We need our own rotary lobe blower, the bare machine without motor, filter or silencers. It goes to sewage works for aeration and to mills that convey powder by air. They run it day and night, and oil in the air ruins their product, so the air has to stay oil-free. At full speed it should deliver at least 50 m³ of intake air a minute against 0.9 bar. Intake air can be 40 °C and delivered air may reach 150 °C. Some plants feed it air that is already under pressure, so the casing has to hold 1.5 bar gauge.

It must drop into our existing skids. The intake pipe comes from above and the delivery pipe leaves below through the skid, both with 8 inch ANSI class 125 flanges (eight 3/4 inch bolts on a 298.5 mm circle). The skid has four M16 holes, 586 mm across by 330 mm along the shaft. The drive shaft sits 200 mm above the skid, left of centre seen from the motor. Couplings and pulleys are bored 60 H7 for an 18 mm key and are 100 mm long. The motor turns at 3,000 rpm, and with belts the pull on the pulley can reach 5 kN. Keep it within 1,000 mm long, 700 wide and 500 high, with feet and lifting points, and under 450 kg for the site hoists.

We expect to sell 300 a year. I'd like a factory cost under €6,000, with the machining kept in our own shop as far as possible. How you get there is up to you.

## Design

**How much air, and what it loads**

Some air always slips back through the gaps, so I need well over 50 m³/min swept. I aim for about 21 litres a turn, which is 63 m³/min at 3,000 rpm. I also put margin on the loads: 1.03 bar of pressure rise, 1.72 bar in the casing and 5.56 kN of belt pull.

The mean torque is pressure times volume per turn: 0.103 MPa × 21.2 litres / 2π = 348 N m. With an allowance for gears, bearings and seals I use 363 N m. Pressure also pushes each rotor sideways with 0.103 × 244 × 405.5 = 10.2 kN, about 5.1 kN per bearing.

**Two lobes, side by side**

Three lobes would pulse less. But a cycloidal three-lobe rotor fills 59% of its tip circle, and my two-lobe section fills about 44%. In the same bore, three lobes need a 551 mm chamber for 21 litres, and the blower becomes 1,017 mm long. Cut to fit the metre, the rotors still gain about 90 kg before coring, and the case grows with them, which breaks the mass limit. I take two lobes.

The shafts lie side by side, so air runs straight from the top pipe to the bottom one. Stacked shafts would put the ports at the sides, and the 484 mm case stood on end would pass 500 mm once it has lifting eyes.

Shaft centres are 152 mm, rotor tips 244 mm and the chamber 406 mm long. The tip circle's area less the rotor's is 26,100 mm², so two rotors sweep 2 × 26,100 × 406 = 21.2 litres. The port throat is 140 mm wide, narrower than the centres, so a lobe always seals between inlet and outlet. The 203 mm round port passes the swept flow at 33 m/s.

**Gaps instead of contact**

Oil-free air means that nothing may rub in the chamber. The tips clear the bores by 0.30 mm and the lobes clear each other by 0.40 mm. The rotors are fixed axially at the gear end, with a 0.2 mm end gap there and 0.5 mm at the drive end, where they grow. Half a millimetre covers 405 mm of iron running about 110 K hotter than the case. A 0.1 mm card shim at each end of the case is part of that sum.

Equal gears hold the rotors 90° apart. Their backlash is 0.28 mm at the 76 mm pitch radius. The push between lobes always acts through the pitch point, so that play closes the lobe gap by 0.28 mm at most. Cold, the teeth then meet before the lobes do. But rotors 110 K hotter than the case close the gap by another 0.18 mm. Clamping and heat also swell the gears, which I expect to take up half of their play. That leaves 0.14 mm of it, and the lobes still clear each other by 0.08 mm.

Keying the gears would be cheaper. But a keyway 0.1 mm out at the shaft's surface puts the pitch circle 0.25 mm out, more than half the lobe gap. I clamp each gear with a bought taper locking assembly, rated at 2,500 N m, and the fitter sets the timing with feeler gauges before tightening it.

**Rotors and shafts**

A rotor with its shafts in one casting would be 842 mm long, and our lathe takes 500 mm between centres. So the rotor is a ductile iron casting, cored for weight and profile milled. Four separate stubs of 42CrMo4 are turned and ground. Each has a 40 mm spigot, a 108 mm collar, six M10 screws and two spring pins.

At 50 N m each screw pulls about 25 kN. With friction of 0.15 on a 43 mm radius, six of them hold 970 N m of torque, before the pins help. Bending is harder on this joint. Full belt pull and pressure, if they add, put about 1,050 N m on it, and I estimate that it opens at 1,290 N m. Screws tightened by torque can fall a quarter short, though, and then it opens at 970 N m. Before release they need a surer tightening, by angle for instance.

The hub fixes the shaft at 60 mm, and I keep 60 mm for all the bearing seats. Torque gives 363 N m / 42.4 cm³ = 9 MPa of shear in the plain shaft. Bending is worst at the shoulder beside the drive rotor: 986 N m / 21.2 cm³ = 46 MPa. Tripled for the notch and the shrunk-on sleeve, that is 138 MPa, against about 400 MPa of fatigue strength in this steel, quenched and tempered. The corner, drawn sharp, still needs a radius.

**Bearings, and keeping oil out**

The drive end has NJ312 cylindrical roller bearings, which take the belt pull and let the shaft slide. The worst one carries about 12 kN, if belt and pressure pull the same way. The gear end has 22312 spherical rollers, held endways by clamp plates. They also take the gears' thrust of 1.1 kN.

Lip seals next to the chamber would run at 12 m/s in hot air, and a worn one would let oil in. Instead, each end of each shaft has three piston rings that stand still in an iron insert while a grooved sleeve turns in them. Between the second and third ring a vent leads to the open air, so leaking air doesn't blow into the oil. A slinger on the oil side throws oil off first. The only lip seal is where the drive shaft leaves the cover. It is fluoroelastomer and runs on a hardened ring that can be replaced.

Each end has its own oil bath, filled to 70 mm below the shafts. A flinger of 100 mm radius dips 30 mm into it and splashes gears and bearings.

**Castings and the cost aim**

The case is sand-cast grey iron with a 13.7 mm barrel wall, ribs and 44 mm end flanges. At 300 a year a pattern pays and a welded case would need much more labour. The cost aim decides the end plates: one casting serves both ends, so it has oil ports on both sides, and plugs close the spare ones. Both rotors are the same piece too.

The covers are sand-cast A356 with 8 mm walls and shallow ribs that shed the oil's heat. Twenty M12 studs at each end clamp plate and cover together. At 1.72 bar the chamber pushes on a plate with 14 kN, only 0.7 kN a stud, so the pitch serves the joint's tightness more than its strength.

With the studs alone, taking off a cover would also free its end plate, and air still shut in the casing could drive it at the fitter with those 14 kN. So four M10 screws, sunk in the plate's rim under the cover, hold each plate to the case by themselves. Each takes 3.5 kN, about a tenth of its yield load. The fitter undoes them only once a port is open.

The cost aim also decides the gears. They are hobbed and case hardened in 16MnCr5, and only the bore is ground. Ground flanks would be quieter, but we would have to send them out.

The feet are 10 mm plate, bent once. Bearings, rings, seals, locking assemblies, oil fittings and fasteners are bought.

**Putting it together**

Feet, eyebolts, dowels and studs go on the case, then the gear-end plate with its inserts. The rotors get their stubs, shrunk-on sleeves and rings, and slide in together 90° apart. The drive-end plate follows, then slingers, bearings, clamp plates, spacers and gears. The lobes are timed and the gears locked. Flingers and wear ring come next, then the covers, oil fittings and key. Each plate's own four screws go in as soon as it is on, and hold it until its cover follows.

**Check against the brief**

- 50 m³/min at 0.9 bar: 63.6 swept. Slip is to be tested.
- Oil-free air: to be tested, at both ends.
- 150 °C: with 40 °C intake and only 50 m³/min delivered, I expect about 141 °C. The stub screws' thread lock is rated for 170 °C. The card shims and gaskets, and the locking patches on the clamp, plate, flinger and foot screws, are still to be proved hot.
- 1.5 bar in the casing: I estimate 19 MPa at most in the iron at 1.72 bar. To be pressure tested.
- 5 kN belt pull: the shaft has nearly three times the strength it needs, once its corner has a radius. The stub joint has about a fifth in hand at 5.56 kN, by estimate, if its screws get their full pull, and is to be tested.
- Pipes, skid holes, shaft height and side, hub: met, with eight 3/4 inch holes on 298.5 mm, feet drilled 586 × 330 mm, the shaft 200 mm up on the left, and 117 mm of it free at 60 m6 with an 18 mm key.
- Size: met, 872 × 632 × 431 mm over shaft end, feet and eyebolts, against 1,000 × 700 × 500.
- Mass: met by estimate, at about 400 kg of the 450; the first one gets weighed. Two eyebolts, rated 700 kg each, lift it. Their rings may not be pulled sideways, and screwed down bare, the second would stop about 58° off the line to the first. A 0.4 mm shim under its collar stops it 62° earlier, within 5° of that line. The threads start elsewhere on each blower, and the first ring may need a shim too, so the fitter picks them in steps of 0.1 mm, which turn a ring by 16°.
- Day and night running: the life of bearings, gears and seals is to be tested.
- Machining in our own shop: met, at the price of bolted stubs and unground teeth.
- €6,000: not costed. The shared castings, unground teeth and bought bearings serve it.

Weak spots I accept: the unground gears will be louder. The bolted stubs are more joints to get right than a one-piece rotor. For shipping, a loose film covers the top port only.

design.py (build123d, millimetres) builds the pieces and their assembly, and ends with product, the parts list, where each made piece names the folder of its shop programs. Its other words: bodies: what moves as one, the first standing still; joins: how the copies of a body hold; joints: a tree, each at 0 in the pose drawn; loose: taken away before the rest moves; couples: gears, screws, belts and cables; order: each copy with the way it comes from, and how far; show: about six seconds of the product at work; stands: false if it is held, hung or bolted down; mounted: what a wall, door or bench holds; yearly: how many are made in a year; spec: the ratings, loads, sizes and flows of such a product; lead: screwed in along its way. Part 1 of 2:

FILE: design.py
"""Two-lobe blower, vertical flow, left-hand drive shaft: 21 litres a turn, 3,000 rpm, 103 kPa."""
import math
from functools import cache

from build123d import *


AXIS_H = 200  # shafts above the floor
CENTRES = 152
HALF = CENTRES / 2
POSE = 12
DRAFT = 1.5
LEAN = math.tan(math.radians(DRAFT))
BASE = (Align.CENTER, Align.CENTER, Align.MIN)
HANG = (Align.CENTER, Align.CENTER, Align.MAX)
PITCH = {6: 1, 10: 1.5, 12: 1.75, 16: 2, 20: 1.5, 15.875: 25.4 / 11, 19.05: 25.4 / 10}
CLEAR = {6: 6.6, 10: 11, 12: 13.5}
PRESS, SLIP, SHRINK = 0.02, 0.03, 0.07  # a shaft over or under its hole; shrunk rings go on at 170 C

# Case
CASE_L, BORE_D, BARREL_R = 406, 244.6, 136  # the bores, 0.3 clear of the lobes' tips
END = CASE_L / 2
BODY_X, BODY_Z, FLANGE_T = 238, 160, 44
PAD_X, PAD_Z, SIDE_PAD, TOP_PAD, PAD_COVE = 242, 168, (92, 139), (178, 220), 10
MOUNT_D, MOUNT_DEPTH, MOUNT_Y, MOUNT_X, MOUNT_Z = 15.875, 31, 182, 203, 120  # 5/8-11 UNC
HOOP_X, HOOP_Y, HOOP_T, HOOP_R, RIB_X, RIB_T = 236.5, 63, 18, 45, 237.5, 20
HAUNCH, HAUNCH_L = [(186, 60), (183, 106), (136, 157)], 40
RAMP_W, RAMP_Y = 140, (128, 178)
# 8 inch ANSI B16.1 class 125 flange, eight holes 3/4-10 UNC
PORT_Z, PORT_D, PORT_FACE_D, PORT_PCD, EAR_R, PORT_BOLT, PORT_BOLT_DEPTH = 190, 203, 270, 298.5, 22, 19.05, 26
PORT_BOLTS = [(PORT_PCD / 2 * math.cos(a), PORT_PCD / 2 * math.sin(a)) for a in (math.radians(22.5 + 45 * k) for k in range(8))]
THROAT, THROAT_Z = (140, 250, 40), (122, 180)  # narrower than the centres, so that a lobe always seals
STUD_PITCH, STUD_X, STUD_Z, STUD_SIDE = 74, 223, 146, (36, 99)
STUDS = [(STUD_PITCH * (k - 2.5), s * STUD_Z) for s in (1, -1) for k in range(6)] + [(s * STUD_X, t * z) for s in (1, -1) for t in (1, -1) for z in STUD_SIDE]
STUD_D, STUD_L, STUD_IN, STUD_DEPTH, STUD_CLEAR = 12, 150, 20, 24, CLEAR[12]  # depths
DOWEL_D, DOWEL_L, CASE_DOWELS, COVER_DOWELS = 12, 40, [(218, 71), (218, -71)], [(STUD_X, 0), (-STUD_X, 0)]
DOWEL_IN, DOWEL_TIGHT, DOWEL_SLIP = 25, 11.97, 12.03
DOWEL_SLOT = (12.9, 12.1)  # the dowel next to the lip seal places the drive cover; the far one lies in this slot and only keeps it from turning
TIE_D, TIE_SINK, TIES = 9, (15, 5), [(221, -138), (-221, -138)]  # sunk holes through the flanges' lower corners take the fixture's screws
TIE_ROOM, HOOP_BEVEL = 8, 35  # behind the feet the hoops' corners are cast bevelled, so far clear of those screws' axes
CASE_SHIM_T, SHIM_BORE = 0.1, BORE_D + 1

# End plate: z runs outward from the air chamber, and so it does for all that sits on a shaft
PLATE_W, PLATE_H, PLATE_R, PLATE_T = 472, 320, 44, 97
PLATE_SCREWS = [(57, STUD_Z), (-57, STUD_Z), (2 * STUD_PITCH, -STUD_Z), (-2 * STUD_PITCH, -STUD_Z)]  # M10, they hold the plate while its cover is off
PLATE_SCREW_Z, PLATE_SCREW_L, PLATE_SINK_D = 80, 100, 18  # the heads lie sunk under the gasket
POCKET_Z, POCKET_RIBS, SIDE_RIB, CORNER_RIB = (11, 54), ((0, 28), (HALF, 24), (-HALF, 24)), 36, 22
SUMP_W, SUMP_H, SUMP_R, SUMP_Z = 414, 262, 22, 62
WELL_R, WELL_Z, HUB_R, WEB_T = 122, 18, 86, 22
NECK_D, SEAT_D, INSERT_Z, BEARING_Z = 109, 130, 17, 51
SEAT_BORE = SEAT_D - 0.04  # N7, for bearings of ISO 15 size 60 x 130
VENT_D, VENT_Z = 8, 32
OIL_D, OIL_Z, OIL_X, OIL_LEVEL = 20, 77, 146, -70  # M20 x 1.5
OIL_PORTS = {"breather": (-OIL_X, PLATE_H / 2, 0), "fill": (OIL_X, PLATE_H / 2, 0), "glass": (-PLATE_W / 2, OIL_LEVEL, 90), "spare": (PLATE_W / 2, OIL_LEVEL, -90), "drain": (0, -PLATE_H / 2, 180)}
CLAMP_D, CLAMP_BORE, CLAMP_T, CLAMP_PCD, CLAMP_DEPTH = 170, 116, 6, 150, 18
PINCH = 0.3  # the hubs end so far below the fixed bearings, so that the clamp plates squeeze the rings; their screws take 20 N m
CLAMP_SCREWS = [(CLAMP_PCD / 2 * math.cos(a), CLAMP_PCD / 2 * math.sin(a)) for a in (math.radians(45 + 90 * k) for k in range(4))]

# Covers
GASKET_T = 1  # drawn before the nuts squeeze it by a tenth
COVER_Z = PLATE_T + GASKET_T
RIM_T, WALL, TRAY_W, TRAY_H, TRAY_R, TRAY_EDGE, TRAY_ROOT = 13, 8, 416, 262, 22, 5, 3
DRIVE_COVER_H, GEAR_COVER_H = 29, 104  # the gear cover's far face
ZIG_PITCH, ZIG_RUN, ZIG_X, ZIG_W, ZIG_H = 35, 86, -6, 12, 3
BOSS_D, BOSS_TOP, BOSS_H = 138, 120, 37
LIP_D, LIP_W, LIP_Z, LIP_NECK, LIP_LEAD = 95, 10, 26, 84, 0.7  # seat for a DIN 3760 seal 75 x 95 x 10

# Rotors
TIP_R, LOBE_GAP = 122, 0.4
GEAR_END_GAP, DRIVE_END_GAP = 0.2, 0.5
ROTOR_L = CASE_L + 2 * CASE_SHIM_T - GEAR_END_GAP - DRIVE_END_GAP
TRUE_TIP = TIP_R + LOBE_GAP / 2
LOBE_X = (TRUE_TIP**2 - HALF**2) / (2 * TRUE_TIP - HALF * math.sqrt(2))  # the tip's arc meets the pitch circle at 45 degrees
CORE_X, CORE_D = 84, 54  # a rotor is balanced with its stubs on; the drillings for that are left out
# The lathe takes 500 between centres, so steel stubs are spigoted, screwed and pinned to each rotor
SHAFT_D, SPIGOT_D, SPIGOT_L, SHOULDER_D, SHOULDER_Z, LEAD = 60, 40, 12, 68, 16, 1.5
COLLAR_D, COLLAR_T, COLLAR_PCD, COLLAR_DEPTH = 108, 9.5, 86, 19
LAND = 0.5  # lifts each collar clear of the other rotor's end face
COLLAR_STEP = 40  # three screws in each lobe, spread as wide as its flanks allow, and a pin between two of them; the screws take 50 N m
COLLAR_SCREWS = [(COLLAR_PCD / 2 * math.cos(a), COLLAR_PCD / 2 * math.sin(a)) for a in (math.radians(lobe + k * COLLAR_STEP) for lobe in (0, 180) for k in (-1, 0, 1))]
PINS = [(COLLAR_PCD / 2 * math.cos(a), COLLAR_PCD / 2 * math.sin(a)) for a in (math.radians(lobe + COLLAR_STEP / 2) for lobe in (0, 180))]
PIN_D, PIN_L, PIN_DEPTH = 8, 40, 34  # ISO 8752
DRIVE_STUB_L, IDLE_STUB_L, GEAR_STUB_L = 261, 90, 176
KEY_W, KEY_H, KEY_L, KEY_DEPTH, KEYWAY = 18, 11, 100, 7, 17.96  # DIN 6885 form AB, in a P9 keyway
DRIVE_TAP, GEAR_TAP = (16, 36), (12, 28)  # centre holes: thread, depth

# Ring seals, bearings, gears and flingers
SHRUNK_D, INSERT_D = SHAFT_D + PRESS - SHRINK, SEAT_D + 0.05  # the bore of the rings that turn with a shaft; the inserts' outside
RING_D, RING_BORE, RING_T, GROOVE_D, GROOVE_W, GROOVES = 80, 74, 2.5, 73, 2.65, (3.5, 9, 21)
SLEEVE_D, SLEEVE_L, SLEEVE_VENT = 79.4, 27, (14, 18)
CORD, CORD_GROOVE_D, CORD_GROOVE_W = 3.55, 65.8, 4.8
INSERT_L, RECESS_D, RECESS_L, INSERT_GROOVE, INSERT_VENT = BEARING_Z - INSERT_Z, 114, 9, 6, 5
SLINGER_D, SLINGER_T, SLINGER_L, ABUT_D = 104, 3, 8, 76
FIXED_W, FLOAT_W, INNER_D = 46, 31, 80  # bearings 22312 and NJ312; the NJ's flange faces outward, so that the hot rotor can grow
CLIP_Z, CLIP_D, CLIP_W = BEARING_Z + FLOAT_W, 57, 2.15  # DIN 471 60 x 2
SPACER_D, SPACER_L, SPACER_RIM, GEAR_W, LOCK_D, LOCK_L = 104, 18, 8, 45, 90, 39
GEAR_Z = PLATE_T + SPACER_L
MODULE, TEETH, BACKLASH = 4, 37, 0.28  # clamps and heat take up half of the backlash; the flanks are hobbed and hardened but not ground
HELIX = math.degrees(math.acos(MODULE * TEETH / CENTRES))
FLINGER_D, FLINGER_T, FLINGER_W, FLINGER_PCD = 200, 3, 108, 88
FLINGER_SCREWS = [(FLINGER_PCD / 2 * math.cos(a), FLINGER_PCD / 2 * math.sin(a)) for a in (math.radians(45 + 90 * k) for k in range(4))]
FLINGER_HUB_D, FLINGER_HUB_L, FLINGER_NOSE = 104, 19, 4
WEAR_D, WEAR_L, WEAR_NOSE, WEAR_LEAD = 75, 39, 70.5, 5
WEAR_Z = CLIP_Z + FLINGER_HUB_L + FLINGER_T

# Feet, eyebolts and port film
FOOT_L, FOOT_T, FOOT_H, FOOT_W, FOOT_BEND = 416, 10, 100, 74, 13
FLOOR_HOLE, FLOOR_Y, FLOOR_X, FOOT_HOLE = 19, 165, 51, 17.5
FOOT_BOLT_L, EYE_L = 31.75, 27
EYE_SHIM_T = 0.4  # picked for each blower, so that the second eye stops in line with the first; the first may need one too
FILM_T = 0.3


def tap_drill(d):
    """The stock drill for a thread."""
    return round(d - PITCH[d], 1) if d < 14 else round(2 * (d - PITCH[d])) / 2


def drill_depth(d, depth):
    return depth + math.ceil(3 * PITCH[d])


def turned(*profile):
    """A ring or shaft from its (diameter, z) corners."""
    with BuildPart() as part:
        with BuildSketch(Plane.XZ):
            Polygon(*[(d / 2, z) for d, z in profile], align=None)
        revolve(axis=Axis.Z)
    return part.part


def ring(bore, outside, length, edge=0):
    with BuildPart() as part:
        Cylinder(outside / 2, length, align=BASE)
        Hole(bore / 2)
        if edge:
            chamfer(part.edges().filter_by(GeomType.CIRCLE), edge)
    return part.part


def drilled(d, depth):
    """A blind hole down from z = 0, with its drill point."""
    return turned((0, 0), (d, 0), (d, -depth), (0, -depth - 0.3 * d))


def tapped(d, depth):
    return turned((0, 0), (d, 0), (d, -depth), (tap_drill(d), -depth), (tap_drill(d), -drill_depth(d, depth)), (0, -drill_depth(d, depth) - 0.3 * tap_drill(d)))


def rim_sketch():
    """The outline that plates, gaskets and covers share, with the stud holes."""
    with BuildSketch() as rim:
        RectangleRounded(PLATE_W, PLATE_H, PLATE_R)
        with Locations(*STUDS):
            Circle(STUD_CLEAR / 2, mode=Mode.SUBTRACT)
    return rim.sketch


def scallop(grow=0):
    with BuildSketch() as flange:
        Circle(PORT_FACE_D / 2 + grow)
        with Locations(*PORT_BOLTS):
            Circle(EAR_R + grow)
        fillet([v for v in flange.vertices() if abs(math.hypot(v.X, v.Y) - PORT_FACE_D / 2 - grow) < 0.01 and abs(v.Y) > 1], 22 - grow)
    return flange.sketch


@cache
def case_middle():
    """An eighth of the barrel with port neck, ribs and haunch."""
    with BuildPart() as hoop:
        with BuildSketch(Plane.YZ):
            with Locations((HOOP_Y, 0)):
                Trapezoid(HOOP_T, BODY_Z, 90 - DRAFT, align=(Align.CENTER, Align.MIN))
        extrude(amount=BODY_X)
        with BuildSketch(Plane.XZ) as side:
            Polygon((HALF + 30, 0), (HOOP_X, 0), (HOOP_X - BODY_Z * LEAN, BODY_Z), (HALF + 30, BODY_Z), align=None)
            fillet(side.vertices().group_by(Axis.Y)[-1].sort_by(Axis.X)[-1], HOOP_R)
        extrude(amount=-END, mode=Mode.INTERSECT)
        fillet(hoop.edges().filter_by(GeomType.ELLIPSE), 2.5)
    with BuildPart() as part:
        with BuildSketch(Plane.XY.offset(RIB_T)):
            add(scallop((PORT_Z - RIB_T) * LEAN))
        extrude(amount=PORT_Z - RIB_T, taper=DRAFT)
        with BuildSketch(Plane.XZ):
            SlotCenterToCenter(CENTRES, 2 * BARREL_R)
        extrude(amount=END, both=True)
        fillet(part.edges(Select.NEW), 6)
        Box(PAD_X, END - 10, PORT_Z, align=Align.MIN, mode=Mode.INTERSECT)
        add(hoop.part)
        fillet(part.edges(Select.NEW).filter_by(lambda e: e.center().Z > 0.1), 4)
        with BuildSketch(Plane.XZ) as rib:  # the lengthwise rib, with a bead at its root
            root = HALF + BARREL_R + 5
            Polygon((HALF, 0), (RIB_X, 0), (RIB_X - 0.3, RIB_T / 2), (root, RIB_T / 2 + 1), (root - 2, RIB_T), (HALF, 2 * RIB_T), align=None)
            fillet(rib.vertices().filter_by(lambda v: root - 3 < v.X < root + 1), 4)
        extrude(amount=FLANGE_T - END - 2)
        for y, shrink in ((END - FLANGE_T + 6, 1), (END - FLANGE_T - HAUNCH_L, 0.7)):
            with BuildSketch(Plane.XZ.offset(-y)):
                Polygon(*[(x * shrink, z * shrink) for x, z in [(0, HAUNCH[0][1]), *HAUNCH, (0, HAUNCH[-1][1])]], align=None)
        loft(ruled=True)
        for z, narrow, y in ((BARREL_R - 10, 0, RAMP_Y[1]), (BODY_Z - 1, 2, RAMP_Y[1] - 2), (PORT_Z - 2, 10, RAMP_Y[0])):
            with BuildSketch(Plane.XY.offset(z)):  # the duct widens toward the end flange
                Rectangle(RAMP_W / 2 - narrow, y, align=Align.MIN)
        loft(ruled=True)
    return part.part


def case_outside(flange, stock=0):
    """The case before it is hollowed, with end flanges of the given quarter outline."""
    with BuildPart() as part:
        with BuildSketch(Plane.XZ.offset(-END - stock)):
            add(flange)
        extrude(amount=FLANGE_T + stock)
        split(bisect_by=Plane((0, END - FLANGE_T, 0), z_dir=(0, 1, -LEAN)))
        add(case_middle())
        fillet(part.edges(Select.NEW).filter_by(GeomType.ELLIPSE).sort_by(SortBy.LENGTH)[-1], 4)
        for plane in (Plane.YZ, Plane.XZ, Plane.XY):
            mirror(about=plane)
        with BuildSketch(Plane.XZ):
            with Locations(*[Location((x, z), -math.copysign(HOOP_BEVEL, x)) for x, z in TIES]):
                Rectangle(2 * TIE_ROOM, 2 * HOOP_R)
        extrude(amount=HOOP_Y + HOOP_T, both=True, mode=Mode.SUBTRACT)
    return part.part


def port_duct(beyond=0):
    """The upper port, from the flange's round bore to the long throat."""
    with BuildPart() as duct:
        with BuildSketch(Plane.XY.offset(THROAT_Z[0])):
            RectangleRounded(*THROAT)
        extrude(amount=-THROAT_Z[0])
        with BuildSketch(Plane.XY.offset(THROAT_Z[0])):
            RectangleRounded(*THROAT)
        with BuildSketch(Plane.XY.offset(THROAT_Z[1])):
            RectangleRounded(PORT_D, PORT_D, PORT_D / 2 - 1)
        loft(ruled=True)
        with BuildSketch(Plane.XY.offset(THROAT_Z[1])):
            RectangleRounded(PORT_D, PORT_D, PORT_D / 2 - 1)
        extrude(amount=PORT_Z - THROAT_Z[1] + beyond)
    return duct.part


CASE_ENDS = [Pos(0, -END, 0) * Rot(90, 0, 0), Rot(0, 0, 180) * Pos(0, -END, 0) * Rot(90, 0, 0)]  # drive end, gear end
TOP_MOUNTS = [Rot(0, turn, 0) * Pos(x, y, PAD_Z) for turn in (0, 180) for x in (MOUNT_X, -MOUNT_X) for y in (MOUNT_Y, -MOUNT_Y)]
SIDE_MOUNTS = [Rot(0, turn, 0) * Pos(z, y, PAD_X) for turn in (90, -90) for z in (MOUNT_Z, -MOUNT_Z) for y in (MOUNT_Y, -MOUNT_Y)]
PORT_HOLES = [Rot(0, turn, 0) * Pos(x, y, PORT_Z) for turn in (0, 180) for x, y in PORT_BOLTS]


def make_case():
    with BuildSketch() as outline:
        Polygon((0, 0), (PAD_X, 0), (PAD_X, SIDE_PAD[1]), (TOP_PAD[1], PAD_Z), (TOP_PAD[0], PAD_Z), (TOP_PAD[0] - 2, BODY_Z), (0, BODY_Z), align=None)
        with Locations((BODY_X + 2 * PAD_COVE, 0)):  # the cutter leaves a cove under the side pad
            RectangleRounded(4 * PAD_COVE, 2 * SIDE_PAD[0], PAD_COVE, mode=Mode.SUBTRACT)
    with BuildPart() as case:
        add(case_outside(outline.sketch))
        with BuildSketch(Plane.XZ):
            with Locations((-HALF, 0), (HALF, 0)):
                Circle(BORE_D / 2)
        extrude(amount=END, both=True, mode=Mode.SUBTRACT)
        with Locations(Rot(0, 0, 0), Rot(0, 180, 0)):
            add(port_duct(), mode=Mode.SUBTRACT)
        with Locations(*PORT_HOLES):
            add(tapped(PORT_BOLT, PORT_BOLT_DEPTH), mode=Mode.SUBTRACT)
        with Locations(*TOP_MOUNTS, *SIDE_MOUNTS):
            add(tapped(MOUNT_D, MOUNT_DEPTH), mode=Mode.SUBTRACT)
        with Locations(*CASE_ENDS):
            with Locations(*STUDS):
                add(tapped(STUD_D, STUD_DEPTH), mode=Mode.SUBTRACT)
            with Locations(*PLATE_SCREWS):
                add(tapped(10, STUD_DEPTH), mode=Mode.SUBTRACT)
            with Locations(*CASE_DOWELS):
                Cylinder(DOWEL_TIGHT / 2, FLANGE_T + 2, align=HANG, mode=Mode.SUBTRACT)
            with Locations(*TIES):
                Cylinder(TIE_D / 2, FLANGE_T + 2, align=HANG, mode=Mode.SUBTRACT)
                add(drilled(*TIE_SINK), mode=Mode.SUBTRACT)
    return case.part


def make_case_shim():
    with BuildPart() as shim:
        with BuildSketch():
            add(rim_sketch())
            with Locations((-HALF, 0), (HALF, 0)):
                Circle(SHIM_BORE / 2, mode=Mode.SUBTRACT)
            with Locations(*CASE_DOWELS, *PLATE_SCREWS):
                Circle(STUD_CLEAR / 2, mode=Mode.SUBTRACT)
        extrude(amount=CASE_SHIM_T)
    return shim.part


@cache
def plate_pockets(reach=20):
    """The twelve pockets round the end plate's edge."""
    with BuildPart() as pockets:
        with BuildSketch(Plane.XY.offset(POCKET_Z[0])):
            Rectangle(PLATE_W + 2 * reach, PLATE_H + 2 * reach)
            SlotCenterToCenter(CENTRES, 2 * BARREL_R, mode=Mode.SUBTRACT)
            Rectangle(2 * PLATE_W, SIDE_RIB, mode=Mode.SUBTRACT)
            for x, width in POCKET_RIBS:
                with Locations((x, 0)):
                    Rectangle(width, 2 * PLATE_H, mode=Mode.SUBTRACT)
            with Locations(*[Location((s * (PLATE_W / 2 - PLATE_R), t * (PLATE_H / 2 - PLATE_R)), 45 * s * t) for s in (1, -1) for t in (1, -1)]):
                Rectangle(PLATE_H / 1.5, CORNER_RIB, mode=Mode.SUBTRACT)
        extrude(amount=POCKET_Z[1] - POCKET_Z[0])
        fillet(pockets.edges(), 4)
    return pockets.part


@cache
def plate_sump(beyond=0):
    """The oil room round the two bearing hubs."""
    with BuildPart() as wells:
        with BuildSketch() as plan:
            SlotCenterToCenter(CENTRES, 2 * WELL_R)
            with Locations((-HALF, 0), (HALF, 0)):
                Circle(HUB_R + 2, mode=Mode.SUBTRACT)
                Rectangle(WEB_T, PLATE_H, mode=Mode.SUBTRACT)
            Rectangle(PLATE_W, WEB_T, mode=Mode.SUBTRACT)
            fillet(plan.vertices(), 8)
        for face in plan.faces():
            extrude(face, amount=SUMP_Z - WELL_Z + 1, taper=DRAFT, dir=(0, 0, 1))
        fillet(wells.edges().group_by(Axis.Z)[-1], 4)
    with BuildPart() as room:
        with BuildSketch():
            RectangleRounded(SUMP_W + 2 * beyond * LEAN, SUMP_H + 2 * beyond * LEAN, SUMP_R)
        extrude(amount=PLATE_T + beyond - SUMP_Z, taper=DRAFT)
        with Locations((-HALF, 0), (HALF, 0)):
            Cone(HUB_R - 1, HUB_R, PLATE_T + beyond - SUMP_Z, align=BASE, mode=Mode.SUBTRACT)
        fillet(room.edges().filter_by(lambda e: abs(e.center().X) < 0.01 and abs(e.center().Y) < HUB_R), 8)
        fillet(room.faces().sort_by(Axis.Z)[-1].edges(), 3)
    return [Pos(0, 0, PLATE_T + beyond) * Rot(180, 0, 0) * room.part, Pos(0, 0, SUMP_Z + 1) * Rot(180, 0, 0) * wells.part]


def oil_port(name):
    x, y, turn = OIL_PORTS[name]
    return Pos(x, y, OIL_Z) * Rot(0, 0, turn) * Rot(-90, 0, 0)


OIL_WALL = (PLATE_W - SUMP_W) / 2 + 3
VENTS = [Pos(x, -PLATE_H / 2, VENT_Z) * Rot(90, 0, 0) for x in (-HALF, HALF)]
VENT_L = (PLATE_H - SEAT_D) / 2 + 2


def make_end_plate():
    with BuildPart() as plate:
        extrude(rim_sketch(), amount=PLATE_T)
        add(plate_pockets(), mode=Mode.SUBTRACT)
        for room in plate_sump():
            add(room, mode=Mode.SUBTRACT)
        with Locations((-HALF, 0, PLATE_T), (HALF, 0, PLATE_T)):
            CounterBoreHole(NECK_D / 2, SEAT_BORE / 2, PLATE_T - INSERT_Z)
            Cylinder(WELL_R, PINCH, align=HANG, mode=Mode.SUBTRACT)
            with Locations(*[(x, y, -PINCH) for x, y in CLAMP_SCREWS]):
                add(tapped(10, CLAMP_DEPTH), mode=Mode.SUBTRACT)
        with Locations(*CASE_DOWELS):
            Cylinder(DOWEL_SLIP / 2, POCKET_Z[0] + 1, align=BASE, mode=Mode.SUBTRACT)
        with Locations(*[(x, y, PLATE_T) for x, y in COVER_DOWELS]):
            add(drilled(DOWEL_TIGHT, DOWEL_IN + 3), mode=Mode.SUBTRACT)
        with Locations(*[(x, y, PLATE_T) for x, y in PLATE_SCREWS]):
            CounterBoreHole(CLEAR[10] / 2, PLATE_SINK_D / 2, PLATE_T - PLATE_SCREW_Z)
        with Locations(*map(oil_port, OIL_PORTS)):
            Cylinder(OIL_D / 2, OIL_WALL, align=HANG, mode=Mode.SUBTRACT)
        with Locations(*VENTS):  # air that passes the rings leaves here
            Cylinder(VENT_D / 2, VENT_L, align=HANG, mode=Mode.SUBTRACT)
    return plate.part


def make_gasket():
    with BuildPart() as gasket:
        with BuildSketch():
            add(rim_sketch())
            RectangleRounded(SUMP_W, SUMP_H, SUMP_R, mode=Mode.SUBTRACT)
            with Locations(*COVER_DOWELS):
                Circle(STUD_CLEAR / 2, mode=Mode.SUBTRACT)
        extrude(amount=GASKET_T)
    return gasket.part

def tray(height, inset=0, start=0, edge=TRAY_EDGE):
    with BuildPart() as part:
        with BuildSketch(Plane.XY.offset(start)):
            grow = (RIM_T - start) * LEAN - inset
            RectangleRounded(TRAY_W + 2 * grow, TRAY_H + 2 * grow, TRAY_R + grow)
        extrude(amount=height - start, taper=DRAFT)
        fillet(part.faces().sort_by(Axis.Z)[-1].edges(), edge)
    return part.part


@cache
def cover_outside(height):
    """A cover before it is hollowed: the rim, and the tray with its zigzag cooling ribs."""
    path = [(ZIG_X + ZIG_RUN * (1 - k % 2), ZIG_RUN * (2.5 - k)) for k in range(6)]
    with BuildPart() as rib:
        with BuildSketch(Plane.XY.offset(height - TRAY_EDGE)):
            side = ZIG_W / math.sqrt(2)
            Polygon(*[(x - side, y) for x, y in path], *[(x + side, y) for x, y in path[::-1]], align=None)
        extrude(amount=TRAY_EDGE + ZIG_H, taper=25)
    with BuildPart() as ribs:
        with Locations(*[(ZIG_PITCH * k, 0) for k in range(-8, 7)]):
            add(rib.part)
        add(tray(height + ZIG_H + 0.5, inset=0.5, edge=TRAY_EDGE + 1), mode=Mode.INTERSECT)
    with BuildPart() as part:
        with BuildSketch():
            RectangleRounded(PLATE_W, PLATE_H, PLATE_R)
        extrude(amount=RIM_T)
        add(tray(height))
        fillet(part.edges(Select.NEW).group_by(Axis.Z)[-1], TRAY_ROOT)
        add(ribs.part)
    return part.part

def make_drive_cover():
    with BuildPart() as cover:
        add(cover_outside(DRIVE_COVER_H))
        with Locations((-HALF, 0, DRIVE_COVER_H - 1)):
            Cone(BOSS_D / 2, BOSS_TOP / 2, BOSS_H - DRIVE_COVER_H + 1, align=BASE)
        add(tray(DRIVE_COVER_H - WALL, inset=WALL), mode=Mode.SUBTRACT)
        with Locations((-HALF, 0, BOSS_H)):
            CounterBoreHole(LIP_NECK / 2, LIP_D / 2, BOSS_H - LIP_Z)
            Cone(LIP_D / 2, LIP_D / 2 + LIP_LEAD * math.tan(math.radians(30)), LIP_LEAD, align=HANG, mode=Mode.SUBTRACT)
        with Locations(*STUDS):
            Hole(STUD_CLEAR / 2)
        with BuildSketch():
            with Locations(COVER_DOWELS[0]):
                SlotOverall(*DOWEL_SLOT)
            with Locations(COVER_DOWELS[1]):
                Circle(DOWEL_SLIP / 2)
        extrude(amount=RIM_T, mode=Mode.SUBTRACT)
    return cover.part


def make_gear_cover():
    with BuildPart() as cover:
        add(cover_outside(GEAR_COVER_H))
        add(tray(GEAR_COVER_H - WALL, inset=WALL), mode=Mode.SUBTRACT)
        with Locations(*STUDS):
            Hole(STUD_CLEAR / 2)
    return cover.part


def waist(angle, grow=0):
    """The point of the waist that the other rotor's tip arc sweeps, from 45 to 135 degrees."""
    a = math.radians(angle)
    pitch_point = Vector(math.cos(a), math.sin(a)) * HALF
    tip_centre = pitch_point * 2 - Vector(math.sin(2 * a), -math.cos(2 * a)) * LOBE_X
    point = tip_centre + (pitch_point - tip_centre).normalized() * (TRUE_TIP - LOBE_X + LOBE_GAP / 2 - grow)
    return point.X, point.Y


def lobes(grow=0):
    with BuildSketch() as section:
        with BuildLine():
            x, y = waist(45, grow)
            ThreePointArc((x, -y), (TIP_R + grow, 0), (x, y))
            ThreePointArc((-x, -y), (-TIP_R - grow, 0), (-x, y))
            Spline(*[waist(a, grow) for a in range(45, 136, 3)])
            Spline(*[(u, -v) for u, v in (waist(a, grow) for a in range(45, 136, 3))])
        make_face()
    return section.sketch


ROTOR_ENDS = [Rot(turn, 0, 0) * Pos(0, 0, ROTOR_L / 2 + LAND) for turn in (0, 180)]


def make_rotor():
    with BuildPart() as rotor:
        extrude(lobes(), amount=ROTOR_L / 2, both=True)
        with BuildSketch():
            add(lobes())
            Circle(COLLAR_D / 2, mode=Mode.INTERSECT)
        extrude(amount=ROTOR_L / 2 + LAND, both=True)
        with Locations((CORE_X, 0), (-CORE_X, 0)):
            Cylinder(CORE_D / 2, ROTOR_L, mode=Mode.SUBTRACT)
        with Locations(*ROTOR_ENDS):
            Cylinder(SPIGOT_D / 2, SPIGOT_L + 2, align=HANG, mode=Mode.SUBTRACT)
            with Locations(*COLLAR_SCREWS):
                add(tapped(10, COLLAR_DEPTH), mode=Mode.SUBTRACT)
            with Locations(*PINS):
                add(drilled(PIN_D, PIN_DEPTH), mode=Mode.SUBTRACT)
    return rotor.part


def stub(length, seat_end, tap=None):
    """z runs from the rotor's face; the press seats end at seat_end."""
    seat, spigot = SHAFT_D + PRESS, SPIGOT_D + 2 * PRESS
    end = [(seat, seat_end), (SHAFT_D - SLIP, seat_end), (SHAFT_D - SLIP, length - LEAD)] if seat_end < length else [(seat, length - LEAD)]
    with BuildPart() as shaft:
        add(turned((0, -SPIGOT_L), (SPIGOT_D - 2 * LEAD, -SPIGOT_L), (spigot, LEAD - SPIGOT_L), (spigot, LAND), (COLLAR_D, LAND), (COLLAR_D, COLLAR_T), (SHOULDER_D, COLLAR_T),
                   (SHOULDER_D, SHOULDER_Z), (seat, SHOULDER_Z), *end, (SHAFT_D - 2 * LEAD, length), (0, length)))
        with Locations(*COLLAR_SCREWS):
            Hole(CLEAR[10] / 2)
        with Locations(*PINS):
            Hole(PIN_D / 2)
        if tap:
            with Locations((0, 0, length)):
                add(tapped(*tap), mode=Mode.SUBTRACT)
                Cone(0, 0.6 * tap[0], 0.6 * tap[0], align=HANG, mode=Mode.SUBTRACT)
    return shaft.part


GEAR_SEAT = GEAR_END_GAP + PLATE_T


def make_drive_stub():
    with BuildPart() as shaft:
        add(stub(DRIVE_STUB_L, DRIVE_STUB_L, DRIVE_TAP))  # the shaft end is 60 m6, DIN 748, for a hub bored H7
        with BuildSketch(Plane.XZ.offset(KEY_DEPTH - SHAFT_D / 2)):
            with Locations((0, DRIVE_STUB_L)):
                SlotOverall(2 * KEY_L, KEYWAY, rotation=90)
        extrude(amount=-KEY_H, mode=Mode.SUBTRACT)
    return shaft.part


def make_idle_stub():
    with BuildPart() as shaft:
        add(stub(IDLE_STUB_L, IDLE_STUB_L))
        with Locations((0, 0, DRIVE_END_GAP + CLIP_Z)):
            add(ring(CLIP_D, SHAFT_D + 2, CLIP_W), mode=Mode.SUBTRACT)
    return shaft.part


def make_gear_stub():
    return stub(GEAR_STUB_L, GEAR_SEAT, GEAR_TAP)


def make_seal_sleeve():
    with BuildPart() as sleeve:
        add(ring(SHRUNK_D, SLEEVE_D, SLEEVE_L, 0.5))
        with Locations(*[(0, 0, z) for z in GROOVES]):
            add(ring(GROOVE_D, RING_D, GROOVE_W), mode=Mode.SUBTRACT)
        with Locations((0, 0, SLEEVE_VENT[0])):
            add(ring(GROOVE_D, RING_D, SLEEVE_VENT[1] - SLEEVE_VENT[0]), mode=Mode.SUBTRACT)
        with Locations((0, 0, SLEEVE_L / 2)):
            Cylinder(CORD_GROOVE_D / 2, CORD_GROOVE_W, mode=Mode.SUBTRACT)
    return sleeve.part


def make_seal_insert():
    floor, vent = INSERT_L - RECESS_L, VENT_Z - INSERT_Z
    with BuildPart() as insert:
        add(turned((RING_D + 2, 0), (INSERT_D - 2, 0), (INSERT_D, 1), (INSERT_D, INSERT_L), (RECESS_D, INSERT_L), (RECESS_D, floor), (RING_D, floor), (RING_D, 1.7)))
        with Locations((0, 0, vent - INSERT_GROOVE / 2)):
            add(ring(SEAT_D - INSERT_GROOVE, SEAT_D + 2, INSERT_GROOVE), mode=Mode.SUBTRACT)
        with Locations(Pos(0, 0, vent) * Rot(90, 0, 0)):
            Cylinder(INSERT_VENT / 2, SEAT_D, align=BASE, mode=Mode.SUBTRACT)
    return insert.part


def make_slinger():
    return turned((SHRUNK_D, 0), (SLINGER_D, 0), (SLINGER_D, SLINGER_T), (ABUT_D, SLINGER_T), (ABUT_D, SLINGER_L), (SHRUNK_D, SLINGER_L))


def make_gear_spacer():
    return turned((SHAFT_D, 0), (ABUT_D, 0), (ABUT_D, SPACER_L - SPACER_RIM), (SPACER_D, SPACER_L - SPACER_RIM), (SPACER_D, SPACER_L), (SHAFT_D, SPACER_L))


def make_wear_ring():
    return turned((SHRUNK_D + 1, 0), (WEAR_D, 0), (WEAR_D, WEAR_L - WEAR_LEAD), (WEAR_NOSE, WEAR_L), (SHRUNK_D, WEAR_L), (SHRUNK_D, 0.5))


def make_flinger_hub():
    with BuildPart() as hub:
        add(turned((SHRUNK_D, 0), (ABUT_D, 0), (ABUT_D, FLINGER_NOSE), (FLINGER_HUB_D, FLINGER_NOSE), (FLINGER_HUB_D, FLINGER_HUB_L), (SHRUNK_D, FLINGER_HUB_L)))
        with Locations(*FLINGER_SCREWS):
            Hole(6 / 2)
    return hub.part


def make_drive_flinger():
    with BuildPart() as flinger:
        with BuildSketch():
            Circle(FLINGER_D / 2)
            Rectangle(FLINGER_D, FLINGER_W, mode=Mode.INTERSECT)
            Circle(SHAFT_D / 2 + 0.25, mode=Mode.SUBTRACT)
            with Locations(*FLINGER_SCREWS):
                Circle(CLEAR[6] / 2, mode=Mode.SUBTRACT)
        extrude(amount=FLINGER_T)
    return flinger.part


def make_gear_flinger():
    return ring(GEAR_TAP[0] + 0.5, FLINGER_D, FLINGER_T)


def make_clamp_plate():
    with BuildPart() as plate:
        add(ring(CLAMP_BORE, CLAMP_D, CLAMP_T))
        split(bisect_by=Plane.YZ.offset(HALF - 0.5), keep=Keep.BOTTOM)  # the flat clears its neighbour
        with Locations(*CLAMP_SCREWS):
            Hole(CLEAR[10] / 2)
    return plate.part


TWIST = math.degrees(GEAR_W * math.tan(math.radians(HELIX)) / HALF)


def gear(hand):
    pressure = math.atan(math.tan(math.radians(20)) / math.cos(math.radians(HELIX)))
    base, root, tip = HALF * math.cos(pressure), HALF - 1.25 * MODULE, HALF + MODULE

    def flank(r, side):
        roll = math.acos(base / r)
        half = math.pi / (2 * TEETH) - BACKLASH / 2 / CENTRES + math.tan(pressure) - pressure - math.tan(roll) + roll
        return Vector(r * math.cos(half), side * r * math.sin(half))

    radii = [base + 0.1 + (tip - base - 0.1) * k / 4 for k in range(5)]
    step = 360 / TEETH
    with BuildLine() as tooth:
        Spline(*[flank(r, -1) for r in radii])
        ThreePointArc(flank(tip, -1), (tip, 0), flank(tip, 1))
        Spline(*[flank(r, 1) for r in radii[::-1]])
        ThreePointArc(flank(radii[0], 1), Vector(root, 0).rotate(Axis.Z, step / 2), flank(radii[0], -1).rotate(Axis.Z, step))
    outline = Face(Wire([edge.rotate(Axis.Z, k * step) for k in range(TEETH) for edge in tooth.edges()]))
    with BuildPart() as wheel:
        add(Solid.extrude_linear_with_rotation(outline, (0, 0, 0), (0, 0, GEAR_W), hand * TWIST))
        Hole(LOCK_D / 2)
    return wheel.part


def make_driving_gear():
    return gear(1)


def make_driven_gear():
    return gear(-1)


def make_foot():
    """z = 0 on the floor, x = 0 against the case."""
    with BuildPart() as foot:
        with BuildSketch(Plane.XZ) as angle:
            Polygon((0, 0), (0, FOOT_H), (-FOOT_T, FOOT_H), (-FOOT_T, FOOT_T), (-FOOT_W, FOOT_T), (-FOOT_W, 0), align=None)
            fillet(angle.vertices().sort_by_distance((-FOOT_T, FOOT_T))[0], FOOT_BEND)
            fillet(angle.vertices().sort_by_distance((0, 0))[0], FOOT_BEND + FOOT_T)
        extrude(amount=FOOT_L / 2, both=True)
        with Locations((-FLOOR_X, FLOOR_Y), (-FLOOR_X, -FLOOR_Y)):
            Hole(FLOOR_HOLE / 2)
        with Locations(*[Pos(0, y, AXIS_H - MOUNT_Z) * Rot(0, 90, 0) for y in (MOUNT_Y, -MOUNT_Y)]):
            Hole(FOOT_HOLE / 2)
    return foot.part


def make_port_film():
    with BuildPart() as film:
        extrude(scallop(), amount=FILM_T)
    return film.part


def make_eyebolt_shim():
    return ring(MOUNT_D + 0.6, 35, EYE_SHIM_T)


# Bought parts
def hexagon(flats, height):
    with BuildPart() as head:
        with BuildSketch():
            RegularPolygon(flats / 2, 6, major_radius=False)
        extrude(amount=height)
        Cone(0.47 * flats + 1.7 * height, 0.47 * flats, height, align=BASE, mode=Mode.INTERSECT)
    return head.part


def shank(d, length):
    return turned((0, 0), (d, 0), (d, 0.6 - length), (d - 1.2, -length), (0, -length))


def screw(d, length, head, key=0):
    """A shank under a head, with a hexagon socket if it has a key size."""
    with BuildPart() as part:
        add([shank(d, length), head])
        if key:
            with BuildSketch(Plane.XY.offset(head.bounding_box().max.Z)):
                RegularPolygon(key / 2, 6, major_radius=False)
            extrude(amount=-0.7 * key, mode=Mode.SUBTRACT)
    return part.part


def make_cap_screw(d, length):
    across, key = {6: (10, 5), 10: (16, 8)}[d]
    return screw(d, length, turned((0, 0), (across, 0), (across, 0.9 * d), (0.89 * across, d), (0, d)), key)


def make_nut():
    with BuildPart() as nut:
        add(hexagon(18, 10.8))
        Hole(STUD_D / 2)
    return nut.part


def make_lock_washer():
    with BuildPart() as washer:
        add(ring(13.1, 21.1, 2.5))
        with Locations(Location((10, 0, 1.25), (30, 0, 0))):
            Box(10, 0.6, 10, mode=Mode.SUBTRACT)
    return washer.part


def make_eyebolt():
    with BuildPart() as bolt:
        add([shank(MOUNT_D, EYE_L), turned((0, 0), (35, 0), (34, 6), (12, 12), (0, 12))])
        with Locations(Location((0, 0, 31), (90, 0, 0))):
            Torus(24.5, 7)
    return bolt.part


def make_breather():
    with BuildPart() as breather:
        add(screw(OIL_D, 12, hexagon(24, 13) + turned((0, 12), (26, 12), (26, 16), (22, 19), (0, 19))))
        Cylinder(4, 24, mode=Mode.SUBTRACT)
    return breather.part


def make_sight_glass():
    with BuildPart() as body:
        add(screw(OIL_D, 10, hexagon(24, 9)))
        with Locations((0, 0, 9)):
            CounterBoreHole(14 / 2, 17 / 2, 4)
    return body.part


def make_bearing_outer(width):
    return turned((INNER_D + 0.2, 1.5), (RECESS_D - 2, 1.5), (RECESS_D - 2, 0), (SEAT_D - 2, 0), (SEAT_D, 1), (SEAT_D, width - 1), (SEAT_D - 2, width), (RECESS_D - 2, width), (RECESS_D - 2, width - 1.5), (INNER_D + 0.2, width - 1.5))


def make_spring_pin():
    with BuildPart() as pin:
        add(turned((PIN_D - 3, 0), (PIN_D - 1.5, 0), (PIN_D, -1.8), (PIN_D, 1.8 - PIN_L), (PIN_D - 1.5, -PIN_L), (PIN_D - 3, -PIN_L)))
        Box(1, PIN_D, PIN_L, align=(Align.CENTER, Align.MAX, Align.MAX), mode=Mode.SUBTRACT)
    return pin.part


def make_piston_ring():
    """Drawn a little into the bore that it springs against."""
    with BuildPart() as part:
        add(ring(RING_BORE, RING_D + 0.2, RING_T))
        Box(0.4, RING_D, 3 * RING_T, align=(Align.CENTER, Align.MIN, Align.CENTER), mode=Mode.SUBTRACT)
    return part.part


def make_locking_assembly():
    """Drawn tight on shaft and gear; its flange bears on the gear's outer face."""
    bore, outside = SHAFT_D - SLIP - 2 * PRESS, LOCK_D + 2 * PRESS
    with BuildPart() as lock:
        add(turned((bore, -LOCK_L), (outside, -LOCK_L), (outside, 0), (99, 0), (99, 6), (bore, 6)))
        with BuildSketch(Plane.XY.offset(6)):
            with PolarLocations(38, 8):
                Circle(6.5)
                RegularPolygon(3, 6, major_radius=False, mode=Mode.SUBTRACT)
        extrude(amount=8)
    return lock.part


def make_lip_seal():
    return turned((WEAR_D + 1, 0), (LIP_D, 0), (LIP_D, LIP_W), (LIP_D - 5, LIP_W), (LIP_D - 5, 3), (WEAR_D + 6, 3), (WEAR_D + 6, 9.5), (WEAR_D + 4, 9.5), (WEAR_D, 7), (WEAR_D + 3, 3))


def make_circlip():
    with BuildPart() as clip:
        with BuildSketch():
            with Locations((0, 1.2)):
                Circle(CLIP_D / 2 + 4.6)
            with Locations((-5.7, -32), (5.7, -32)):
                Rectangle(5, 7)
                Circle(1.25, mode=Mode.SUBTRACT)
            Circle(CLIP_D / 2, mode=Mode.SUBTRACT)
            Rectangle(6.4, SHAFT_D, align=(Align.CENTER, Align.MAX), mode=Mode.SUBTRACT)
        extrude(amount=2)
    return clip.part


def make_key():
    with BuildPart() as key:
        with BuildSketch():
            SlotOverall(2 * KEY_L, KEY_W, rotation=90)
            split(bisect_by=Plane.XZ)
        extrude(amount=KEY_H)
    return key.part


# Places. FRONT and REAR lie on the end plates' inner faces; rotor 1 is the driving one.
MIDDLE = Pos(0, 0, AXIS_H)
FRONT, REAR = ENDS = [MIDDLE * end * Pos(0, 0, CASE_SHIM_T) for end in CASE_ENDS]
SEATS = [FRONT * Pos(-HALF, 0), FRONT * Pos(HALF, 0), REAR * Pos(HALF, 0), REAR * Pos(-HALF, 0)]
SHAFTS = [seat * Rot(0, 0, turn) for seat, turn in zip(SEATS, (POSE, 90 - POSE, -POSE, POSE - 90))]
STUBS = [shaft * Pos(0, 0, -gap) for shaft, gap in zip(SHAFTS, [DRIVE_END_GAP] * 2 + [GEAR_END_GAP] * 2)]
SLEEVES = [place * Pos(0, 0, SHOULDER_Z) for place in STUBS]
NUTS = [end * Pos(x, y, COVER_Z + RIM_T) for end in ENDS for x, y in STUDS]
CLAMPS = [SEATS[2] * Pos(0, 0, PLATE_T) * Rot(0, 0, 180), SEATS[3] * Pos(0, 0, PLATE_T)]
FEET = [Rot(0, 0, turn) * Pos(-PAD_X, 0, 0) for turn in (0, 180)]
FOOT_BOLTS = [foot * Pos(-FOOT_T, y, AXIS_H - MOUNT_Z) * Rot(0, -90, 0) for foot in FEET for y in (MOUNT_Y, -MOUNT_Y)]
GLASSES = [FRONT * oil_port("glass"), REAR * oil_port("spare")]

if __name__ == "__main__":
    rotor, plate, shim, gasket, foot, gear_stub = make_rotor(), make_end_plate(), make_case_shim(), make_gasket(), make_foot(), make_gear_stub()
    sleeve, insert, slinger, spacer, clamp = make_seal_sleeve(), make_seal_insert(), make_slinger(), make_gear_spacer(), make_clamp_plate()
    stud, nut, washer, lock_washer = shank(STUD_D, STUD_L), make_nut(), ring(13, 24, 2.5), make_lock_washer()
    stub_screw, clamp_screw, flinger_screw = screw(10, 25, Cylinder(8, 6, align=BASE), 7), make_cap_screw(10, 20), make_cap_screw(6, 16)
    dowel = turned((0, 0), (DOWEL_D - 1.3, 0), (DOWEL_D, 2.5), (DOWEL_D, DOWEL_L - 1), (DOWEL_D - 2, DOWEL_L), (0, DOWEL_L))
    o_ring, piston_ring, lock, pin = Torus((SHAFT_D + CORD) / 2, CORD / 2), make_piston_ring(), make_locking_assembly(), make_spring_pin()
    float_inner, float_outer = ring(SHAFT_D, INNER_D, FLOAT_W, 1), make_bearing_outer(FLOAT_W)
    fixed_inner, fixed_outer = ring(SHAFT_D, INNER_D, FIXED_W, 1), make_bearing_outer(FIXED_W)
    thick_shim, thin_shim = ring(SHAFT_D + 0.06, 75, DRIVE_END_GAP), ring(SHAFT_D + 0.06, 75, GEAR_END_GAP)
    plug, drain, breather, glass, window = screw(OIL_D, 14, hexagon(27, 8), 10), screw(OIL_D, 18, hexagon(27, 8), 10), make_breather(), make_sight_glass(), Cylinder(17 / 2, 3, align=BASE)
    foot_bolt, eyebolt, plate_screw = screw(MOUNT_D, FOOT_BOLT_L, hexagon(23.8, 10)), make_eyebolt(), make_cap_screw(10, PLATE_SCREW_L)
    assembly = Compound(children=[
        MIDDLE * make_case(),  # Case-1
        *[end * Pos(0, 0, -CASE_SHIM_T) * shim for end in ENDS],  # Case shim
        *[end * plate for end in ENDS],  # End plate
        *[end * Pos(x, y, PLATE_SCREW_Z) * plate_screw for end in ENDS for x, y in PLATE_SCREWS],  # Plate screw
        *[end * Pos(0, 0, PLATE_T) * gasket for end in ENDS],  # Gasket
        FRONT * Pos(0, 0, COVER_Z) * make_drive_cover(),  # Drive cover-1
        REAR * Pos(0, 0, COVER_Z) * make_gear_cover(),  # Gear cover-1
        *[place * Pos(0, 0, -ROTOR_L / 2) * rotor for place in STUBS[:2]],  # Rotor
        STUBS[0] * make_drive_stub(),  # Drive stub-1
        STUBS[1] * make_idle_stub(),  # Idle stub-1
        *[place * gear_stub for place in STUBS[2:]],  # Gear stub
        *[place * Pos(x, y, COLLAR_T) * stub_screw for place in STUBS for x, y in COLLAR_SCREWS],  # Stub screw
        *[place * Pos(x, y, COLLAR_T) * pin for place in STUBS for x, y in PINS],  # Stub pin

        STUBS[0] * Pos(0, SHAFT_D / 2 - KEY_DEPTH, DRIVE_STUB_L) * Rot(90, 0, 0) * Rot(0, 180, 0) * make_key(),  # Key-1
        *[place * sleeve for place in SLEEVES],  # Seal sleeve
        *[place * Pos(0, 0, SLEEVE_L / 2) * o_ring for place in SLEEVES],  # O-ring
        *[place * Pos(0, 0, z + (GROOVE_W - RING_T) / 2) * Rot(0, 0, 120 * k) * piston_ring for place in SLEEVES for k, z in enumerate(GROOVES)],  # Piston ring
        *[seat * Pos(0, 0, INSERT_Z) * insert for seat in SEATS],  # Seal insert
        *[place * Pos(0, 0, SLEEVE_L) * slinger for place in SLEEVES],  # Slinger
        *[shaft * Pos(0, 0, BEARING_Z - DRIVE_END_GAP) * thick_shim for shaft in SHAFTS[:2]],  # Thick shim
        *[shaft * Pos(0, 0, BEARING_Z - GEAR_END_GAP) * thin_shim for shaft in SHAFTS[2:]],  # Thin shim
        *[shaft * Pos(0, 0, BEARING_Z) * float_inner for shaft in SHAFTS[:2]],  # Drive bearing inner ring
        *[seat * Pos(0, 0, BEARING_Z) * float_outer for seat in SEATS[:2]],  # Drive bearing outer ring
        *[shaft * Pos(0, 0, BEARING_Z) * fixed_inner for shaft in SHAFTS[2:]],  # Gear bearing inner ring
        *[seat * Pos(0, 0, BEARING_Z) * fixed_outer for seat in SEATS[2:]],  # Gear bearing outer ring
        *[place * clamp for place in CLAMPS],  # Clamp plate
        *[place * Pos(x, y, CLAMP_T) * clamp_screw for place in CLAMPS for x, y in CLAMP_SCREWS],  # Clamp screw
        *[shaft * Pos(0, 0, PLATE_T) * spacer for shaft in SHAFTS[2:]],  # Gear spacer
        SEATS[2] * Pos(0, 0, GEAR_Z) * make_driving_gear(),  # Driving gear-1
        SEATS[3] * Pos(0, 0, GEAR_Z) * make_driven_gear(),  # Driven gear-1
        *[shaft * Pos(0, 0, GEAR_Z + GEAR_W) * lock for shaft in SHAFTS[2:]],  # Locking assembly
        STUBS[2] * Pos(0, 0, GEAR_STUB_L) * make_gear_flinger(),  # Gear flinger-1
        STUBS[2] * Pos(0, 0, GEAR_STUB_L + FLINGER_T) * lock_washer,  # Flinger washer-1

        STUBS[2] * Pos(0, 0, GEAR_STUB_L + FLINGER_T + 2.5) * screw(12, 30, hexagon(18, 7.5)),  # Flinger bolt-1
        SHAFTS[1] * Pos(0, 0, CLIP_Z) * make_circlip(),  # Circlip-1
        SHAFTS[0] * Pos(0, 0, CLIP_Z) * make_flinger_hub(),  # Flinger hub-1
        SHAFTS[0] * Pos(0, 0, WEAR_Z - FLINGER_T) * make_drive_flinger(),  # Drive flinger-1
        *[SHAFTS[0] * Pos(x, y, WEAR_Z) * flinger_screw for x, y in FLINGER_SCREWS],  # Flinger screw
        SHAFTS[0] * Pos(0, 0, WEAR_Z) * make_wear_ring(),  # Wear ring-1
        SEATS[0] * Pos(0, 0, COVER_Z + LIP_Z + LIP_W) * Rot(180, 0, 0) * make_lip_seal(),  # Lip seal-1
        *[end * Pos(x, y, -DOWEL_IN) * dowel for end in ENDS for x, y in CASE_DOWELS],  # Dowel
        *[FRONT * Pos(x, y, PLATE_T - DOWEL_IN) * dowel for x, y in COVER_DOWELS],  # Cover dowel
        *[end * Pos(x, y, STUD_L - STUD_IN) * stud for end in ENDS for x, y in STUDS],  # Stud
        *[place * washer for place in NUTS],  # Washer
        *[place * Pos(0, 0, 2.5) * lock_washer for place in NUTS],  # Lock washer
        *[place * Pos(0, 0, 5) * nut for place in NUTS],  # Nut
        *[place * breather for place in (FRONT * oil_port("breather"), REAR * oil_port("fill"))],  # Breather
        *[place * plug for place in (FRONT * oil_port("fill"), FRONT * oil_port("spare"), REAR * oil_port("breather"), REAR * oil_port("glass"))],  # Plug
        *[end * oil_port("drain") * drain for end in ENDS],  # Drain plug
        *[place * glass for place in GLASSES],  # Sight glass
        *[place * Pos(0, 0, 5) * window for place in GLASSES],  # Sight glass window
        *[place * foot for place in FEET],  # Foot
        *[place * foot_bolt for place in FOOT_BOLTS],  # Foot bolt
        MIDDLE * Pos(-MOUNT_X, MOUNT_Y, PAD_Z) * Rot(0, 0, -35) * eyebolt,  # Eyebolt-1
        MIDDLE * Pos(MOUNT_X, -MOUNT_Y, PAD_Z + EYE_SHIM_T) * Rot(0, 0, 80 + 360 * EYE_SHIM_T / PITCH[MOUNT_D]) * eyebolt,  # Eyebolt-2
        MIDDLE * Pos(MOUNT_X, -MOUNT_Y, PAD_Z) * make_eyebolt_shim(),  # Eyebolt shim-1
        MIDDLE * Pos(0, 0, PORT_Z) * make_port_film(),  # Port film-1
    ])

RED = "#c4120f paint"
PATCH = "with locking patch DIN 267-28"
FORE, AFT, UP, DOWN, LEFT, RIGHT = [0, -1, 0], [0, 1, 0], [0, 0, 1], [0, 0, -1], [-1, 0, 0], [1, 0, 0]
OUT = {1: FORE, 2: FORE, 3: AFT, 4: AFT}  # the way each shaft end points
STUB_NAMES = {1: "Drive stub-1", 2: "Idle stub-1", 3: "Gear stub-1", 4: "Gear stub-2"}
INNERS = {1: "Drive bearing inner ring-1", 2: "Drive bearing inner ring-2", 3: "Gear bearing inner ring-1", 4: "Gear bearing inner ring-2"}
OUTERS = {k: name.replace("inner", "outer") for k, name in INNERS.items()}
SHIMS = {1: "Thick shim-1", 2: "Thick shim-2", 3: "Thin shim-1", 4: "Thin shim-2"}
GEARS = {1: "Driving gear-1", 2: "Driven gear-1"}


def lot(name, count, k=1):
    """The k-th lot of so many copies."""
    return [f"{name}-{count * (k - 1) + n}" for n in range(1, count + 1)]


def put(copies, way, travel):
    return {"put": [copies] if isinstance(copies, str) else copies, "from": way, "travel": travel}


def made(name, material, finish):
    return {name: {"folder": name.lower().replace(" ", "_"), "material": material, "finish": finish}}


def bought(name, finish, material="steel", screws=None, **more):
    if screws:
        more["threads"] = [{"male": True, "d": screws[0], "pitch": PITCH[screws[0]], "from": [0, 0, 0], "to": [0, 0, -screws[1]]}]
    return {"bought": name, "material": material, "finish": finish, **more}


def turning(k):
    """All that turns with rotor k."""
    ends = [name for n in (k, k + 2) for name in (STUB_NAMES[n], *lot("Stub screw", len(COLLAR_SCREWS), n), *lot("Stub pin", 2, n), f"Seal sleeve-{n}", f"O-ring-{n}", f"Slinger-{n}", SHIMS[n], INNERS[n])]
    return [f"Rotor-{k}", *ends, f"Gear spacer-{k}", GEARS[k], f"Locking assembly-{k}"]


def rotor_steps(k):
    steps = [{"put": [f"Rotor-{k}"]}]
    for n in (k, k + 2):
        steps += [put(STUB_NAMES[n], OUT[n], 20), put(lot("Stub pin", 2, n), OUT[n], 300), put(lot("Stub screw", len(COLLAR_SCREWS), n), OUT[n], 280),
                  {"group": f"sleeve {n}", "steps": [{"put": [f"Seal sleeve-{n}"]}, put(f"O-ring-{n}", OUT[n], 20), put(lot("Piston ring", 3, n), OUT[n], 30)]},
                  put(f"@sleeve {n}", OUT[n], 260)]
    return {"group": f"rotor {k}", "steps": steps}


def cover_steps(k, cover):
    way = OUT[2 * k]
    return [put(f"Gasket-{k}", way, 180), put(cover, way, 180), *[put(lot(name, 20, k), way, 120) for name in ("Washer", "Lock washer", "Nut")]]


product = {
    "name": "Rotary lobe blower",
    "yearly": 300,
    "pieces": {
        **made("Case", "cast iron", RED), **made("End plate", "cast iron", RED),
        **made("Drive cover", "aluminium A356", RED), **made("Gear cover", "aluminium A356", RED),
        **made("Rotor", "ductile iron", "machined iron"),
        **made("Drive stub", "alloy steel 42CrMo4", "bright steel"), **made("Idle stub", "alloy steel 42CrMo4", "bright steel"), **made("Gear stub", "alloy steel 42CrMo4", "bright steel"),
        **made("Driving gear", "case-hardening steel 16MnCr5", "ground steel"), **made("Driven gear", "case-hardening steel 16MnCr5", "ground steel"),
        **made("Seal sleeve", "steel C45", "bright steel"), **made("Seal insert", "cast iron", "machined iron"),
        **made("Slinger", "steel C45", "bright steel"), **made("Gear spacer", "steel C45", "bright steel"),
        **made("Wear ring", "case-hardening steel 16MnCr5", RED), **made("Flinger hub", "steel C45", "bright steel"),
        **made("Drive flinger", "mild steel S235", "steel"), **made("Gear flinger", "mild steel S235", "steel"), **made("Clamp plate", "structural steel S355", "steel"),
        **made("Foot", "mild steel S235", RED), **made("Port film", "PET", "#c4120f plastic"),
        **made("Gasket", "card", RED), **made("Case shim", "card", RED), **made("Eyebolt shim", "mild steel S235", RED),
        "Stud": {"bought": f"ROD M12x{STUD_L}", "finish": RED},  # a stud with a plain middle, run tight into the case
        "Nut": {"bought": "ISO4032 M12", "finish": RED}, "Washer": {"bought": "ISO7089 M12", "finish": RED},
        "Lock washer": bought("spring lock washer M12, DIN 127 B, 12.2 x 21.1 x 2.5", RED, "spring steel"),
        "Flinger washer": bought("spring lock washer M12, DIN 127 B, 12.2 x 21.1 x 2.5", "zinc steel", "spring steel"),
        "Stub screw": bought("low head socket cap screw DIN 7984 M10x25, class 010.9, with thread lock DIN 267-27 for 170 C", "blackened steel", screws=(10, 25)),
        "Stub pin": bought("slotted spring pin ISO 8752 8 x 40, heavy duty, 42.76 kN", "oiled spring steel", "spring steel"),
        "Clamp screw": bought(f"socket cap screw ISO 4762 M10x20, class 8.8, {PATCH}", "blackened steel", screws=(10, 20)),
        "Plate screw": bought(f"socket cap screw ISO 4762 M10x{PLATE_SCREW_L}, class 8.8, {PATCH}", "blackened steel", screws=(10, PLATE_SCREW_L)),
        "Flinger screw": bought(f"socket cap screw ISO 4762 M6x16, class 8.8, {PATCH}", "blackened steel", screws=(6, 16)),
        "Flinger bolt": bought(f"hexagon bolt ISO 4017 M12x30, class 8.8, {PATCH}", "zinc steel", screws=(12, 30)),
        **{name: bought("hardened dowel pin 12 m6 x 40, steel, ISO 8734", finish, "hardened steel, 60 HRC") for name, finish in (("Dowel", "ground steel"), ("Cover dowel", RED))},
        "Key": bought("parallel key DIN6885 C 18 x 11 x 100, steel C45", "bright steel", "steel C45"),
        "O-ring": {"bought": "ORING 60x3.55", "material": "rubber FKM"},
        "Piston ring": bought("split piston ring 80 x 74 x 2.5, ductile iron", "dark steel", "ductile iron", flexible=True),
        "Circlip": bought("shaft circlip DIN 471 60 x 2, groove 57 x 2.15", "blackened spring steel", "spring steel", flexible=True),
        "Thick shim": bought("shim ring 60 x 75 x 0.5, steel, DIN 988", "steel"), "Thin shim": bought("shim ring 60 x 75 x 0.2, steel, DIN 988", "steel"),
        **{f"Drive bearing {part} ring": bought("cylindrical roller bearing NJ312E/C3, 60 x 130 x 31", "ground steel", "bearing steel 100Cr6") for part in ("inner", "outer")},
